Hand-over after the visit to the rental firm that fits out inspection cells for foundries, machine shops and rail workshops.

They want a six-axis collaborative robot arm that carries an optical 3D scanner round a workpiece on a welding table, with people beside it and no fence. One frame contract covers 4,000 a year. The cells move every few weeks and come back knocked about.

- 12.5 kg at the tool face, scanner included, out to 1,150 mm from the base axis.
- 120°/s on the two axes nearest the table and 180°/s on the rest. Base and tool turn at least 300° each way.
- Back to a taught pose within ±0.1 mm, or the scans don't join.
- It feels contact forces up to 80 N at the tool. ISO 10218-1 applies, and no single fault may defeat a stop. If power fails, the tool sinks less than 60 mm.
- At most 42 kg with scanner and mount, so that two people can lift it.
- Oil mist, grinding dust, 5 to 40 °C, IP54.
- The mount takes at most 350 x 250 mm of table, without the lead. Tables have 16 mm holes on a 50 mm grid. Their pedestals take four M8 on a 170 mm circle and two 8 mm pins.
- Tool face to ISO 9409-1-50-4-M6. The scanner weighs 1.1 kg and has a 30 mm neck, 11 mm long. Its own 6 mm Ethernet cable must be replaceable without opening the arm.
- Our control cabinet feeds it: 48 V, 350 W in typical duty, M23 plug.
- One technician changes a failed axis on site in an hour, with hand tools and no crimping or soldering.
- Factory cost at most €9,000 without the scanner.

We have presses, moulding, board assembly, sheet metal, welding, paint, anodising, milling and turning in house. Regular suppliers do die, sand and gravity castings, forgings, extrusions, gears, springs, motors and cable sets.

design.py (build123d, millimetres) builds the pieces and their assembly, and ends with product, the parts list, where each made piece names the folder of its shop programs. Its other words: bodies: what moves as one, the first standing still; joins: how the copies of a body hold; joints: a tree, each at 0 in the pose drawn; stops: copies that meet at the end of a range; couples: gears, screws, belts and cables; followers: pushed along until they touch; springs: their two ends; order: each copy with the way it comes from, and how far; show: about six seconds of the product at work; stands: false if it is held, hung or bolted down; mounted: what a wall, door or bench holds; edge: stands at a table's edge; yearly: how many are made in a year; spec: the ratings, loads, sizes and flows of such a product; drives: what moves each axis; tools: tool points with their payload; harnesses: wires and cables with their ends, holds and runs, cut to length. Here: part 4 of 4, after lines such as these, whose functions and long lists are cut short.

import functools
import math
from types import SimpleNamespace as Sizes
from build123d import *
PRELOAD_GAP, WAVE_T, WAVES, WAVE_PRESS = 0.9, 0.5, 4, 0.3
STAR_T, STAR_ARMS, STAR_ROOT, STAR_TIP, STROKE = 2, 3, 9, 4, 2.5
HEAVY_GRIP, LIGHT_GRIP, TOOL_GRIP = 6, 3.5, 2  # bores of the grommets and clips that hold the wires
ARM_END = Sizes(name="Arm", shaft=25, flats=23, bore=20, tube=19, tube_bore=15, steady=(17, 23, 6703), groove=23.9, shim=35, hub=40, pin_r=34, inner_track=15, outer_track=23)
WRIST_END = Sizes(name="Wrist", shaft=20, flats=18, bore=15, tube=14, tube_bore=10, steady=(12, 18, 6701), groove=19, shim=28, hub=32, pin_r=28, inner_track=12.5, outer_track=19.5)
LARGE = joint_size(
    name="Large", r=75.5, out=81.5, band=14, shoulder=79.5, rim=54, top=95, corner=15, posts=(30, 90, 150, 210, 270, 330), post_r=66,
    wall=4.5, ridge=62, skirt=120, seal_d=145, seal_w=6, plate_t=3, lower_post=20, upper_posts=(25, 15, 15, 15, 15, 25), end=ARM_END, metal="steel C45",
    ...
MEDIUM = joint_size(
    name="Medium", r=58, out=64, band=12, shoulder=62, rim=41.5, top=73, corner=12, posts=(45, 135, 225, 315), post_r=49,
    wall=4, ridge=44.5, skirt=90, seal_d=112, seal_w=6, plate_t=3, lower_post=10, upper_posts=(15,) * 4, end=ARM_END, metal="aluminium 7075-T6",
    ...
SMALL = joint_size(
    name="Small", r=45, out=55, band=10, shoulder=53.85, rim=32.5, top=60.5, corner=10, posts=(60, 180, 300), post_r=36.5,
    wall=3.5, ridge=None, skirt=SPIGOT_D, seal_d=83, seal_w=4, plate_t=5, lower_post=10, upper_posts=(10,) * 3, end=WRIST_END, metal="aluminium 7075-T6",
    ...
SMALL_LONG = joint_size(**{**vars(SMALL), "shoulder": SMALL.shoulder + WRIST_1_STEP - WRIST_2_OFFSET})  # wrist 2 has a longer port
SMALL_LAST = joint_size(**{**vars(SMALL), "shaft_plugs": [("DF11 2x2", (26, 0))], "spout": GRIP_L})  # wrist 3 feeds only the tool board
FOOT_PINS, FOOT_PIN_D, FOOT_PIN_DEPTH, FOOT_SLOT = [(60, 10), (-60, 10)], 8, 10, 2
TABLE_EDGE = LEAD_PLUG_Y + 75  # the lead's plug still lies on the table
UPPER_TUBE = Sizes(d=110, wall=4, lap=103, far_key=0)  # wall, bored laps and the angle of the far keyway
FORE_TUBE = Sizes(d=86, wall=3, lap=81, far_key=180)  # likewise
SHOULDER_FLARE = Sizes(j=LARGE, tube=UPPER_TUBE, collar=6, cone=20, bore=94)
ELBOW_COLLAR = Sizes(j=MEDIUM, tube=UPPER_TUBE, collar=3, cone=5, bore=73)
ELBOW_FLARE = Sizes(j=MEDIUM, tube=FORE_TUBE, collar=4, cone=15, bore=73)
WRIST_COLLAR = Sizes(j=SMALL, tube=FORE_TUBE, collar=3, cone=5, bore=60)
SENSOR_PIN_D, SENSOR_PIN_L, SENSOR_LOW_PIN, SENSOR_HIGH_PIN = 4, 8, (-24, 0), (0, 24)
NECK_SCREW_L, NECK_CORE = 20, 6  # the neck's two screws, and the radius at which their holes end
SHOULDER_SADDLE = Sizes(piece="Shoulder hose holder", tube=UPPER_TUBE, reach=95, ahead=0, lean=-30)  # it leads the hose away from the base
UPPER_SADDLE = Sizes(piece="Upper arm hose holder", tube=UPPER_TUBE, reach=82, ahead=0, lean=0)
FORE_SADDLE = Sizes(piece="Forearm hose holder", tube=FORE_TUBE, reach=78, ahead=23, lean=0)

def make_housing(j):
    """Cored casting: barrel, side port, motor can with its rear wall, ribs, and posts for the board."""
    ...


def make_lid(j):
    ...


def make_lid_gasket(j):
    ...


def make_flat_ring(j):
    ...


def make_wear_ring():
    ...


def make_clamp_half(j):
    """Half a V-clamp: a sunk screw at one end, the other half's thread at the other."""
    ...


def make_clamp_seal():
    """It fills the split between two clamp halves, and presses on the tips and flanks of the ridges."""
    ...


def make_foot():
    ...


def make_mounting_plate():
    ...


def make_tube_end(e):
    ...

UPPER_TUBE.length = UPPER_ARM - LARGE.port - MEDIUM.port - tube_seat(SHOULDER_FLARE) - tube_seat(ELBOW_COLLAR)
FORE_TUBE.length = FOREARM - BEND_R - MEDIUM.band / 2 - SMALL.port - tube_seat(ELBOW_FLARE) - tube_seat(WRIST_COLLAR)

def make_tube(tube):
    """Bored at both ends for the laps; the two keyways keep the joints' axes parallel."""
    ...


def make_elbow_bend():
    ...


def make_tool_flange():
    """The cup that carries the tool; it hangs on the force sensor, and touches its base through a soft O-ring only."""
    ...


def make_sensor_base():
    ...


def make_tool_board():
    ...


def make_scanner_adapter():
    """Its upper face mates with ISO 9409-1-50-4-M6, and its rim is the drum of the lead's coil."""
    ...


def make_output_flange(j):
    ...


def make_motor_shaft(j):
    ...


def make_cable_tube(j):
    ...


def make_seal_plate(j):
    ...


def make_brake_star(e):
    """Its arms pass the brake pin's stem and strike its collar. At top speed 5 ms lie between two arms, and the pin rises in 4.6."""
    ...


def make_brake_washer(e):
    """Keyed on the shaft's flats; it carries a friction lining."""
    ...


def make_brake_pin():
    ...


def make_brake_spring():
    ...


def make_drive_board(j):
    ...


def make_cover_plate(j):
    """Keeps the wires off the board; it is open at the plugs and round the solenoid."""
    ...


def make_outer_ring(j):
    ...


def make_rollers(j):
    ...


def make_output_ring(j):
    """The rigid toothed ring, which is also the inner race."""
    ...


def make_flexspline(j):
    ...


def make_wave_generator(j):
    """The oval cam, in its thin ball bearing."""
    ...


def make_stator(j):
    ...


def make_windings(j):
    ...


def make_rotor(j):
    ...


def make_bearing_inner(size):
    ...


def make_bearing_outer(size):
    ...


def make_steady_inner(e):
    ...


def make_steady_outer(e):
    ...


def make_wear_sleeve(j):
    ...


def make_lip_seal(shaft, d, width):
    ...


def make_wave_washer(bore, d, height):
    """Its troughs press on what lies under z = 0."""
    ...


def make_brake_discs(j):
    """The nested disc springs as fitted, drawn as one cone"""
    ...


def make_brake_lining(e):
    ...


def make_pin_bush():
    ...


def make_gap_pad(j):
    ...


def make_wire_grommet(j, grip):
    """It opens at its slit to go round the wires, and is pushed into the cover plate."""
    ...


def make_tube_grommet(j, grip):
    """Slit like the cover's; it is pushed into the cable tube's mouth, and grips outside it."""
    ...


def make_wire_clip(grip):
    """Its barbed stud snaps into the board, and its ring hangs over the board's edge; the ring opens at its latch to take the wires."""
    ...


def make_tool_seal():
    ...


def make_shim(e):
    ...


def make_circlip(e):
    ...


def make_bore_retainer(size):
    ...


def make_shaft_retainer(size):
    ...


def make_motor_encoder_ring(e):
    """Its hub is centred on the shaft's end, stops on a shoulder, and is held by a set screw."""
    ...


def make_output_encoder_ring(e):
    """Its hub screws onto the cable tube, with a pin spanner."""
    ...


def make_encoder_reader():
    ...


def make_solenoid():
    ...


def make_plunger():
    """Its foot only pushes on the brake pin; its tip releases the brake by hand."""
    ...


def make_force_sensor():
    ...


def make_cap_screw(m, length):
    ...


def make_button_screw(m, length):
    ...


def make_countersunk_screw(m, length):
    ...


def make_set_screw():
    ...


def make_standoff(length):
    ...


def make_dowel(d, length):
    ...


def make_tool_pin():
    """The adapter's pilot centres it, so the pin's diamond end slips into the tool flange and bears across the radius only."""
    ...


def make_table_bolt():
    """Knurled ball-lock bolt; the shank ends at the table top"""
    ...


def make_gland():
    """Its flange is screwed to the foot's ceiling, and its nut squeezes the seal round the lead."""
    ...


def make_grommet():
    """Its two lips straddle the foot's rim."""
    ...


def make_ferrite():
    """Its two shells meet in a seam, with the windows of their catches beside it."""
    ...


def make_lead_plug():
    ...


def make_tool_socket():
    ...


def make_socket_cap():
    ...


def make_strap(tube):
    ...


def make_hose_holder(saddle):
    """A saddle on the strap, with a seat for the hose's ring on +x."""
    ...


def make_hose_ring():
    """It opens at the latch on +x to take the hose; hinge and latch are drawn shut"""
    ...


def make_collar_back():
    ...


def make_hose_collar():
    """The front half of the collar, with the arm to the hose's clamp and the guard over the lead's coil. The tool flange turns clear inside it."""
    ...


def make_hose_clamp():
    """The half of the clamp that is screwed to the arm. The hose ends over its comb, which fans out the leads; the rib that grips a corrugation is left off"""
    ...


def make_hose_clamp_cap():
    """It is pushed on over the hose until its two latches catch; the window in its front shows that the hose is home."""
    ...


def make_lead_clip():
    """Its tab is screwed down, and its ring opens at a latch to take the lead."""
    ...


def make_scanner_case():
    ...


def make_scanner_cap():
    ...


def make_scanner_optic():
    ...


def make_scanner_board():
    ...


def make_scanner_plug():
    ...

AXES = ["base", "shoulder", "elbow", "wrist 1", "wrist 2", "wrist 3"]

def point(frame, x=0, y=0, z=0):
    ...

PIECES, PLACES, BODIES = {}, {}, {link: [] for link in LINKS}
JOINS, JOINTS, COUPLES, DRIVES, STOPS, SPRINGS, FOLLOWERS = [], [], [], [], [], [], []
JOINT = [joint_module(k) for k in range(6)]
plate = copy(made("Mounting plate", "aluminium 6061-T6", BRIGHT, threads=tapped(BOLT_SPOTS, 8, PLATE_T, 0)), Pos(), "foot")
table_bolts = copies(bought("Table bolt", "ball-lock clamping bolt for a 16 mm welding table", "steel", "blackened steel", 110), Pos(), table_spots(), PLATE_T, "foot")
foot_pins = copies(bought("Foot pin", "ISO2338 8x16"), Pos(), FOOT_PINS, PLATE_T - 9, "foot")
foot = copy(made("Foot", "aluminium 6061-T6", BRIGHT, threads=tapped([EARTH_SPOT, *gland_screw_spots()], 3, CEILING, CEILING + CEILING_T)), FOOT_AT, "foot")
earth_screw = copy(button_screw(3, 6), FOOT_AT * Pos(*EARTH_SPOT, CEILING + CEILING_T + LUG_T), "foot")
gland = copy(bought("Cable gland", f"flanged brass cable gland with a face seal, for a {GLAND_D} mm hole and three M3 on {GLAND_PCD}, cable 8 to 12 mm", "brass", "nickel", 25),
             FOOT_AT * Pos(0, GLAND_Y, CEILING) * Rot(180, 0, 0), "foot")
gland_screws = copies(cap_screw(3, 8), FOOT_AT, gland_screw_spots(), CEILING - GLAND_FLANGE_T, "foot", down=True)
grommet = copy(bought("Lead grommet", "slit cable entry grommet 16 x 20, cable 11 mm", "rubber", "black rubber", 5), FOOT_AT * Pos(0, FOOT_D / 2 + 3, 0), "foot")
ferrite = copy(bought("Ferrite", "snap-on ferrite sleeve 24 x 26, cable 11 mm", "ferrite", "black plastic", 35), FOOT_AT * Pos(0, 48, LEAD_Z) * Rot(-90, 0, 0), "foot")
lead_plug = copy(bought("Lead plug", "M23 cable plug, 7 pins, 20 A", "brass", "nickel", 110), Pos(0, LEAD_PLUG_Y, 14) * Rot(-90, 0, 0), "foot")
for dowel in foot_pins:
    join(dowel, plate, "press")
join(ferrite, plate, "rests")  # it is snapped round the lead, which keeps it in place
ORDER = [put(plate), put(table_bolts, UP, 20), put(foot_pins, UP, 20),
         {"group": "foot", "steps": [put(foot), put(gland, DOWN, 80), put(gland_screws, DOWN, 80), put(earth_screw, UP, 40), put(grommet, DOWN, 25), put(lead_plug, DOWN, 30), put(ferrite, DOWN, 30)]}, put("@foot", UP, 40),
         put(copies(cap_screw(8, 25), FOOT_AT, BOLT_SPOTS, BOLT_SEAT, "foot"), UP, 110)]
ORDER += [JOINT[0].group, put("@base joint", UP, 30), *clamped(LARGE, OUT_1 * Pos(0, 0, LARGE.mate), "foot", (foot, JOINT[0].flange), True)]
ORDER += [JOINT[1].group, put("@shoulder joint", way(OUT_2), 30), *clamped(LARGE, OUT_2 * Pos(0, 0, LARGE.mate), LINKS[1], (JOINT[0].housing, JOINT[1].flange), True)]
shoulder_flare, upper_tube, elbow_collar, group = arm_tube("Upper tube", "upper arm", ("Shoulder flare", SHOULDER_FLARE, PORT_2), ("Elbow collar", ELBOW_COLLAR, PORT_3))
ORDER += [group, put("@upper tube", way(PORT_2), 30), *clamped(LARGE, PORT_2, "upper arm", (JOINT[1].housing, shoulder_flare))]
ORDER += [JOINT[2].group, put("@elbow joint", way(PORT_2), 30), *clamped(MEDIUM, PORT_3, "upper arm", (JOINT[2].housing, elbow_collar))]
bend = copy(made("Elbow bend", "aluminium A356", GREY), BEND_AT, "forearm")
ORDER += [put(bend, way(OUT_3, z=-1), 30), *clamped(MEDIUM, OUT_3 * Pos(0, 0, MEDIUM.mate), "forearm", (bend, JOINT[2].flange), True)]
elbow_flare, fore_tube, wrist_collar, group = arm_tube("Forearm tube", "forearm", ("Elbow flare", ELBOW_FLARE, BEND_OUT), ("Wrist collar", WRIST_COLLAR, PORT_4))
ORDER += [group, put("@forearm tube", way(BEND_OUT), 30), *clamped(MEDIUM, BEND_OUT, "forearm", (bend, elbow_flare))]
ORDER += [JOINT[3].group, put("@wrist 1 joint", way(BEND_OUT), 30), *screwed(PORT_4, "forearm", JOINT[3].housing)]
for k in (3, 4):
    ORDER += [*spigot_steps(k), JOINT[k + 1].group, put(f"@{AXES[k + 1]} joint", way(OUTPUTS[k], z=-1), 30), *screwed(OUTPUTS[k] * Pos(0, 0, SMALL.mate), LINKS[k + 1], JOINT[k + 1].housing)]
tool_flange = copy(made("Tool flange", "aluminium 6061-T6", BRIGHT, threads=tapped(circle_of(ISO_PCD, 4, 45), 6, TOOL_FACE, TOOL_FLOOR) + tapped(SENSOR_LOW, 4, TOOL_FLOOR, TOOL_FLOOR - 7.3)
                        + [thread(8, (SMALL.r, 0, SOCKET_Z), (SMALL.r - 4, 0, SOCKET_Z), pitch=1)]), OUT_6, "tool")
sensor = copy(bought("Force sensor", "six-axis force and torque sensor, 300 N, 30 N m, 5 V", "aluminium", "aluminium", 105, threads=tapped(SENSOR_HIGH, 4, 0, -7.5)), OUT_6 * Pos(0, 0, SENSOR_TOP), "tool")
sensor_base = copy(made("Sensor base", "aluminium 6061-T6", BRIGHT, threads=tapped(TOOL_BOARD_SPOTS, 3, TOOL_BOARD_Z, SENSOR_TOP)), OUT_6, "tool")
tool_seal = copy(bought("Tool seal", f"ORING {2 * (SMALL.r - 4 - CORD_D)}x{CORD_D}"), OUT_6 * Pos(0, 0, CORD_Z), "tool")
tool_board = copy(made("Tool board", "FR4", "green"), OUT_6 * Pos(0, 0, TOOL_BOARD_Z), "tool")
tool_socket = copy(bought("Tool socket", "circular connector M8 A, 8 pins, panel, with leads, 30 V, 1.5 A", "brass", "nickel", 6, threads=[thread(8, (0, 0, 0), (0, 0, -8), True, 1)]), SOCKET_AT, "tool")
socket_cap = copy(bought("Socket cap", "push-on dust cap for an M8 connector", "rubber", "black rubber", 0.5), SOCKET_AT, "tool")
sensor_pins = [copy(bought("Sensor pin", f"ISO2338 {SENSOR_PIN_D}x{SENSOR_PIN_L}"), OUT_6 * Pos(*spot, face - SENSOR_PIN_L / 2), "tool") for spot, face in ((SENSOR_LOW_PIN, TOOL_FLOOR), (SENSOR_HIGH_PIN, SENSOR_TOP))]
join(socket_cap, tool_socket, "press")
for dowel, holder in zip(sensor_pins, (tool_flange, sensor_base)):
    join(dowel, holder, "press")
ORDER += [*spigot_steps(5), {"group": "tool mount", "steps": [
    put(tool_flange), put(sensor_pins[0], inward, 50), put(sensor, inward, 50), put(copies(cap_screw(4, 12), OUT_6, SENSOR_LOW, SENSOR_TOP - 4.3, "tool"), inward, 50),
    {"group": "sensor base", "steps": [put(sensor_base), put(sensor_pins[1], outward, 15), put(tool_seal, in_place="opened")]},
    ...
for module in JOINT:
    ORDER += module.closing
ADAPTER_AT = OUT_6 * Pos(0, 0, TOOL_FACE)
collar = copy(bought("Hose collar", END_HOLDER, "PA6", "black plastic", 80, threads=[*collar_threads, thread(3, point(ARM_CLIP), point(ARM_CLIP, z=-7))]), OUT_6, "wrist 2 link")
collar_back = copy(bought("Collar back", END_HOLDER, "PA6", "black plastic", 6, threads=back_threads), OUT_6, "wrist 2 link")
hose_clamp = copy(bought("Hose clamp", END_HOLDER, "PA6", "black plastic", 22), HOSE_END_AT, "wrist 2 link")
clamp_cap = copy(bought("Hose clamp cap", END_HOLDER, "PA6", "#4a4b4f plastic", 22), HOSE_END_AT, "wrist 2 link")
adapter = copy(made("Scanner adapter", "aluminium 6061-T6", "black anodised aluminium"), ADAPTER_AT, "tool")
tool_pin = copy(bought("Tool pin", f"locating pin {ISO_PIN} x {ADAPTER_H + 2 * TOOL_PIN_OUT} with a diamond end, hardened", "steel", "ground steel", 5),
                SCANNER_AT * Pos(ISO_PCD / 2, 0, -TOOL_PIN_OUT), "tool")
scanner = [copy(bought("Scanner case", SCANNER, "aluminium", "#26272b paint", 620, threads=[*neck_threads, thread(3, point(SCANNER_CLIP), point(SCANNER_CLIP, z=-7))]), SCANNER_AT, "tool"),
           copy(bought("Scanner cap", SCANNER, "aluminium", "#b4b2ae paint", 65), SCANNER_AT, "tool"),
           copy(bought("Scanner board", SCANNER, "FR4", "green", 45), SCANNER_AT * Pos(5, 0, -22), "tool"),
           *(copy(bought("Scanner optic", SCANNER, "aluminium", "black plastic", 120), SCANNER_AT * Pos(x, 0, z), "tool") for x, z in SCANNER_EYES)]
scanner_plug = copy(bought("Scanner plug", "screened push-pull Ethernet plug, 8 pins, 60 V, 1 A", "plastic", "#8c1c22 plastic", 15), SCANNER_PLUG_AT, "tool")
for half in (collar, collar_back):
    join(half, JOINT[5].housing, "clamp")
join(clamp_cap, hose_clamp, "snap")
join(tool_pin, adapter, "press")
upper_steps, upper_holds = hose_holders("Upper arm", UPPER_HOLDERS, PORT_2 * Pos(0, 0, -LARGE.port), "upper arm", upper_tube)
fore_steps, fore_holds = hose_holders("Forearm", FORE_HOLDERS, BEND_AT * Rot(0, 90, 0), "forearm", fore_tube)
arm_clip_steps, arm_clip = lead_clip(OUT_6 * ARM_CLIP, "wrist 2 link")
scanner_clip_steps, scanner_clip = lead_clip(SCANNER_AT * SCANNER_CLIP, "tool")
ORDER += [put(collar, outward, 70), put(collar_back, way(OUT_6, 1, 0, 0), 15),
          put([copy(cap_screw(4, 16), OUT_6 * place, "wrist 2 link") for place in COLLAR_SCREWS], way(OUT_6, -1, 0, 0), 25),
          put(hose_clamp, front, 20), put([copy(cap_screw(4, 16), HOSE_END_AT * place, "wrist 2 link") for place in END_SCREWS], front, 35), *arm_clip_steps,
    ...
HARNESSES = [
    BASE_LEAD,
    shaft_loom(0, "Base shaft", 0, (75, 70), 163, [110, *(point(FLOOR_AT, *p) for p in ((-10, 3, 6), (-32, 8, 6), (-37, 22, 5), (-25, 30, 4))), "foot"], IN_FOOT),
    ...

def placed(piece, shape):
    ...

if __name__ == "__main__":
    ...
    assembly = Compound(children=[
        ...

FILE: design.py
        *placed("Large circular spline", make_output_ring(LARGE)),  # Large circular spline
        *placed("Large wave generator", make_wave_generator(LARGE)),  # Large wave generator
        *placed("Cap screw M5x30", make_cap_screw(5, 30)),  # Cap screw M5x30
        *placed("Cap screw M3x10", make_cap_screw(3, 10)),  # Cap screw M3x10
        *placed("Large output seal", make_lip_seal(LARGE.skirt, LARGE.seal_d, LARGE.seal_w)),  # Large output seal
        *placed("Large output flange", make_output_flange(LARGE)),  # Large output flange
        *placed("Bearing 6806 inner", make_bearing_inner(LARGE.front)),  # Bearing 6806 inner
        *placed("Bearing 6806 outer", make_bearing_outer(LARGE.front)),  # Bearing 6806 outer
        *placed("Cap screw M5x16", make_cap_screw(5, 16)),  # Cap screw M5x16
        *placed("Large cable tube", make_cable_tube(LARGE)),  # Large cable tube
        *placed("Button screw M3x6", make_button_screw(3, 6)),  # Button screw M3x6
        *placed("Brake pin", make_brake_pin()),  # Brake pin
        *placed("Pin bush", make_pin_bush()),  # Pin bush
        *placed("Brake spring", make_brake_spring()),  # Brake spring
        *placed("Arm brake star", make_brake_star(ARM_END)),  # Arm brake star
        *placed("Arm brake washer", make_brake_washer(ARM_END)),  # Arm brake washer
        *placed("Arm brake lining", make_brake_lining(ARM_END)),  # Arm brake lining
        *placed("Large brake discs", make_brake_discs(LARGE)),  # Large brake discs
        *placed("Arm shim", make_shim(ARM_END)),  # Arm shim
        *placed("Arm circlip", make_circlip(ARM_END)),  # Arm circlip
        *placed("Brake solenoid", make_solenoid()),  # Brake solenoid
        *placed("Solenoid plunger", make_plunger()),  # Solenoid plunger
        *placed("Arm motor encoder ring", make_motor_encoder_ring(ARM_END)),  # Arm motor encoder ring
        *placed("Set screw", make_set_screw()),  # Set screw
        *placed("Arm output encoder ring", make_output_encoder_ring(ARM_END)),  # Arm output encoder ring
        *placed("Bearing 6703 inner", make_steady_inner(ARM_END)),  # Bearing 6703 inner
        *placed("Bearing 6703 outer", make_steady_outer(ARM_END)),  # Bearing 6703 outer
        *placed("Large drive board", make_drive_board(LARGE)),  # Large drive board
        *placed("Large gap pad", make_gap_pad(LARGE)),  # Large gap pad
        *placed("Encoder reader", make_encoder_reader()),  # Encoder reader
        *placed("Standoff M3x10", make_standoff(10)),  # Standoff M3x10
        *placed("Large cover plate", make_cover_plate(LARGE)),  # Large cover plate
        *placed("Wire grommet 6", make_wire_grommet(LARGE, HEAVY_GRIP)),  # Wire grommet 6
        *placed("Large tube grommet", make_tube_grommet(LARGE, HEAVY_GRIP)),  # Large tube grommet
        *placed("Wire clip 6", make_wire_clip(HEAVY_GRIP)),  # Wire clip 6
        *placed("Standoff M3x25", make_standoff(25)),  # Standoff M3x25
        *placed("Standoff M3x20", make_standoff(20)),  # Standoff M3x20
        *placed("Large lid gasket", make_lid_gasket(LARGE)),  # Large lid gasket
        *placed("Large lid", make_lid(LARGE)),  # Large lid
        *placed("Button screw M3x8", make_button_screw(3, 8)),  # Button screw M3x8
        *placed("Medium housing", make_housing(MEDIUM)),  # Medium housing
        *placed("Medium stator", make_stator(MEDIUM)),  # Medium stator
        *placed("Medium windings", make_windings(MEDIUM)),  # Medium windings
        *placed("Medium rotor", make_rotor(MEDIUM)),  # Medium rotor
        *placed("Medium motor shaft", make_motor_shaft(MEDIUM)),  # Medium motor shaft
        *placed("Medium wear sleeve", make_wear_sleeve(MEDIUM)),  # Medium wear sleeve
        *placed("Medium preload washer", make_wave_washer(MEDIUM.front[1] - 6, MEDIUM.front[1] - 0.4, PRELOAD_GAP)),  # Medium preload washer
        *placed("Medium bore retainer", make_bore_retainer(MEDIUM.rear)),  # Medium bore retainer
        *placed("Medium shaft retainer", make_shaft_retainer(MEDIUM.rear)),  # Medium shaft retainer
        *placed("Medium seal plate", make_seal_plate(MEDIUM)),  # Medium seal plate

        *placed("Medium shaft seal", make_lip_seal(*MEDIUM.land, 4)),  # Medium shaft seal
        *placed("Medium outer ring", make_outer_ring(MEDIUM)),  # Medium outer ring
        *placed("Medium crossed rollers", make_rollers(MEDIUM)),  # Medium crossed rollers
        *placed("Medium flexspline", make_flexspline(MEDIUM)),  # Medium flexspline
        *placed("Medium circular spline", make_output_ring(MEDIUM)),  # Medium circular spline
        *placed("Medium wave generator", make_wave_generator(MEDIUM)),  # Medium wave generator
        *placed("Cap screw M4x25", make_cap_screw(4, 25)),  # Cap screw M4x25
        *placed("Medium output seal", make_lip_seal(MEDIUM.skirt, MEDIUM.seal_d, MEDIUM.seal_w)),  # Medium output seal
        *placed("Medium output flange", make_output_flange(MEDIUM)),  # Medium output flange
        *placed("Bearing 6805 inner", make_bearing_inner(SMALL.rear)),  # Bearing 6805 inner
        *placed("Bearing 6805 outer", make_bearing_outer(SMALL.rear)),  # Bearing 6805 outer
        *placed("Cap screw M4x16", make_cap_screw(4, 16)),  # Cap screw M4x16
        *placed("Medium cable tube", make_cable_tube(MEDIUM)),  # Medium cable tube
        *placed("Medium brake discs", make_brake_discs(MEDIUM)),  # Medium brake discs
        *placed("Medium drive board", make_drive_board(MEDIUM)),  # Medium drive board
        *placed("Medium gap pad", make_gap_pad(MEDIUM)),  # Medium gap pad
        *placed("Medium cover plate", make_cover_plate(MEDIUM)),  # Medium cover plate
        *placed("Elbow wire grommet", make_wire_grommet(MEDIUM, LIGHT_GRIP)),  # Elbow wire grommet
        *placed("Wire grommet 3.5", make_wire_grommet(SMALL, LIGHT_GRIP)),  # Wire grommet 3.5
        *placed("Small tube grommet", make_tube_grommet(SMALL, LIGHT_GRIP)),  # Small tube grommet
        *placed("Wire clip 3.5", make_wire_clip(LIGHT_GRIP)),  # Wire clip 3.5
        *placed("Standoff M3x15", make_standoff(15)),  # Standoff M3x15
        *placed("Medium lid gasket", make_lid_gasket(MEDIUM)),  # Medium lid gasket
        *placed("Medium lid", make_lid(MEDIUM)),  # Medium lid
        *placed("Small housing", make_housing(SMALL)),  # Small housing
        *placed("Small stator", make_stator(SMALL)),  # Small stator
        *placed("Small windings", make_windings(SMALL)),  # Small windings
        *placed("Small rotor", make_rotor(SMALL)),  # Small rotor
        *placed("Small motor shaft", make_motor_shaft(SMALL)),  # Small motor shaft
        *placed("Small wear sleeve", make_wear_sleeve(SMALL)),  # Small wear sleeve
        *placed("Small preload washer", make_wave_washer(SMALL.front[1] - 6, SMALL.front[1] - 0.4, PRELOAD_GAP)),  # Small preload washer
        *placed("Small bore retainer", make_bore_retainer(SMALL.rear)),  # Small bore retainer
        *placed("Small shaft retainer", make_shaft_retainer(SMALL.rear)),  # Small shaft retainer
        *placed("Small seal plate", make_seal_plate(SMALL)),  # Small seal plate
        *placed("Small shaft seal", make_lip_seal(*SMALL.land, 4)),  # Small shaft seal
        *placed("Small outer ring", make_outer_ring(SMALL)),  # Small outer ring
        *placed("Small crossed rollers", make_rollers(SMALL)),  # Small crossed rollers
        *placed("Small flexspline", make_flexspline(SMALL)),  # Small flexspline
        *placed("Small circular spline", make_output_ring(SMALL)),  # Small circular spline
        *placed("Small wave generator", make_wave_generator(SMALL)),  # Small wave generator
        *placed("Cap screw M3x20", make_cap_screw(3, 20)),  # Cap screw M3x20
        *placed("Small output seal", make_lip_seal(SMALL.skirt, SMALL.seal_d, SMALL.seal_w)),  # Small output seal
        *placed("Small output flange", make_output_flange(SMALL)),  # Small output flange
        *placed("Bearing 6804 inner", make_bearing_inner(SMALL.front)),  # Bearing 6804 inner
        *placed("Bearing 6804 outer", make_bearing_outer(SMALL.front)),  # Bearing 6804 outer
        *placed("Cap screw M3x16", make_cap_screw(3, 16)),  # Cap screw M3x16
        *placed("Small cable tube", make_cable_tube(SMALL)),  # Small cable tube
        *placed("Wrist brake star", make_brake_star(WRIST_END)),  # Wrist brake star
        *placed("Wrist brake washer", make_brake_washer(WRIST_END)),  # Wrist brake washer
        *placed("Wrist brake lining", make_brake_lining(WRIST_END)),  # Wrist brake lining
        *placed("Small brake discs", make_brake_discs(SMALL)),  # Small brake discs
        *placed("Wrist shim", make_shim(WRIST_END)),  # Wrist shim
        *placed("Wrist circlip", make_circlip(WRIST_END)),  # Wrist circlip
        *placed("Wrist motor encoder ring", make_motor_encoder_ring(WRIST_END)),  # Wrist motor encoder ring
        *placed("Wrist output encoder ring", make_output_encoder_ring(WRIST_END)),  # Wrist output encoder ring
        *placed("Bearing 6701 inner", make_steady_inner(WRIST_END)),  # Bearing 6701 inner
        *placed("Bearing 6701 outer", make_steady_outer(WRIST_END)),  # Bearing 6701 outer
        *placed("Small drive board", make_drive_board(SMALL)),  # Small drive board
        *placed("Last drive board", make_drive_board(SMALL_LAST)),  # Last drive board
        *placed("Small cover plate", make_cover_plate(SMALL)),  # Small cover plate
        *placed("Wire grommet 2", make_wire_grommet(SMALL_LAST, TOOL_GRIP)),  # Wire grommet 2
        *placed("Tube grommet", make_tube_grommet(SMALL_LAST, TOOL_GRIP)),  # Tube grommet
        *placed("Small lid gasket", make_lid_gasket(SMALL)),  # Small lid gasket
        *placed("Small lid", make_lid(SMALL)),  # Small lid
        *placed("Long housing", make_housing(SMALL_LONG)),  # Long housing
        *placed("Mounting plate", make_mounting_plate()),  # Mounting plate
        *placed("Table bolt", make_table_bolt()),  # Table bolt
        *placed("Foot pin", make_dowel(FOOT_PIN_D, 16)),  # Foot pin
        *placed("Foot", make_foot()),  # Foot
        *placed("Cable gland", make_gland()),  # Cable gland
        *placed("Cap screw M3x8", make_cap_screw(3, 8)),  # Cap screw M3x8
        *placed("Lead grommet", make_grommet()),  # Lead grommet
        *placed("Ferrite", make_ferrite()),  # Ferrite
        *placed("Lead plug", make_lead_plug()),  # Lead plug
        *placed("Cap screw M8x25", make_cap_screw(8, 25)),  # Cap screw M8x25
        *placed("Large clamp half", make_clamp_half(LARGE)),  # Large clamp half
        *placed("Clamp seal", make_clamp_seal()),  # Clamp seal
        *placed("Large flat ring", make_flat_ring(LARGE)),  # Large flat ring
        *placed("Shoulder flare", make_tube_end(SHOULDER_FLARE)),  # Shoulder flare
        *placed("Elbow collar", make_tube_end(ELBOW_COLLAR)),  # Elbow collar
        *placed("Upper tube", make_tube(UPPER_TUBE)),  # Upper tube
        *placed("Medium clamp half", make_clamp_half(MEDIUM)),  # Medium clamp half
        *placed("Medium flat ring", make_flat_ring(MEDIUM)),  # Medium flat ring
        *placed("Elbow bend", make_elbow_bend()),  # Elbow bend
        *placed("Elbow flare", make_tube_end(ELBOW_FLARE)),  # Elbow flare
        *placed("Wrist collar", make_tube_end(WRIST_COLLAR)),  # Wrist collar
        *placed("Forearm tube", make_tube(FORE_TUBE)),  # Forearm tube
        *placed("Countersunk screw M4x12", make_countersunk_screw(4, 12)),  # Countersunk screw M4x12
        *placed("Small flat ring", make_flat_ring(SMALL)),  # Small flat ring
        *placed("Wear ring", make_wear_ring()),  # Wear ring
        *placed("Tool flange", make_tool_flange()),  # Tool flange
        *placed("Force sensor", make_force_sensor()),  # Force sensor
        *placed("Sensor base", make_sensor_base()),  # Sensor base
        *placed("Tool seal", make_tool_seal()),  # Tool seal
        *placed("Tool board", make_tool_board()),  # Tool board
        *placed("Tool socket", make_tool_socket()),  # Tool socket
        *placed("Socket cap", make_socket_cap()),  # Socket cap
        *placed("Sensor pin", make_dowel(SENSOR_PIN_D, SENSOR_PIN_L)),  # Sensor pin
        *placed("Cap screw M4x12", make_cap_screw(4, 12)),  # Cap screw M4x12
        *placed("Button screw M4x10", make_button_screw(4, 10)),  # Button screw M4x10
        *placed("Hose collar", make_hose_collar()),  # Hose collar
        *placed("Collar back", make_collar_back()),  # Collar back
        *placed("Hose clamp", make_hose_clamp()),  # Hose clamp
        *placed("Hose clamp cap", make_hose_clamp_cap()),  # Hose clamp cap
        *placed("Scanner adapter", make_scanner_adapter()),  # Scanner adapter
        *placed("Tool pin", make_tool_pin()),  # Tool pin
        *placed("Scanner case", make_scanner_case()),  # Scanner case
        *placed("Scanner cap", make_scanner_cap()),  # Scanner cap
        *placed("Scanner board", make_scanner_board()),  # Scanner board
        *placed("Scanner optic", make_scanner_optic()),  # Scanner optic
        *placed("Scanner plug", make_scanner_plug()),  # Scanner plug
        *placed("Upper arm strap", make_strap(UPPER_TUBE)),  # Upper arm strap
        *placed("Shoulder hose holder", make_hose_holder(SHOULDER_SADDLE)),  # Shoulder hose holder
        *placed("Upper arm hose holder", make_hose_holder(UPPER_SADDLE)),  # Upper arm hose holder
        *placed("Hose ring", make_hose_ring()),  # Hose ring
        *placed("Forearm strap", make_strap(FORE_TUBE)),  # Forearm strap
        *placed("Forearm hose holder", make_hose_holder(FORE_SADDLE)),  # Forearm hose holder
        *placed("Lead clip", make_lead_clip()),  # Lead clip
        *placed("Cap screw M6x16", make_cap_screw(6, 16)),  # Cap screw M6x16
        *placed("Cap screw M5x20", make_cap_screw(5, NECK_SCREW_L)),  # Cap screw M5x20
    ])

product = {
    "name": "UR10e with optical scanner",
    "yearly": 4000,
    "pieces": PIECES,
    "bodies": BODIES,
    "joins": JOINS,
    "joints": sorted(JOINTS, key=lambda joint: joint["name"] not in AXES),
    "couples": COUPLES,
    "stops": STOPS,
    "springs": SPRINGS,
    "followers": FOLLOWERS,
    "drives": sorted(DRIVES, key=lambda drive: drive["joint"] not in AXES),
    "tools": [{"on": tool_flange, "at": point(ADAPTER_AT), "payload_kg": 12.5}],
    "harnesses": HARNESSES,
    "order": ORDER,
    "stands": False,
    "mounted": [plate, *table_bolts],
    "edge": [0, 1, TABLE_EDGE],
    "show": [
        {"move": {"base": -70, "shoulder": -25, "elbow": -35, "wrist 1": -60, "wrist 2": 20, "wrist 3": 40}, "seconds": 1.6},
        {"move": {"base": -30, "shoulder": -10, "elbow": -55, "wrist 1": -50, "wrist 2": 0, "wrist 3": 0}, "seconds": 1.3},
        {"move": {"base": 15, "shoulder": -30, "elbow": -30, "wrist 1": -60, "wrist 2": -25, "wrist 3": -50}, "seconds": 1.5},
        {"move": dict.fromkeys(AXES, 0), "seconds": 1.6},
        {"move": {f"{axis} plunger": STROKE for axis in AXES}, "seconds": 0.3}],
    "spec": {"grams": 37500, "volts": 48, "watts": 350, "ip": 54, "mates": [[tool_flange, "PCD 50"], [foot, "PCD 170"]]},
}
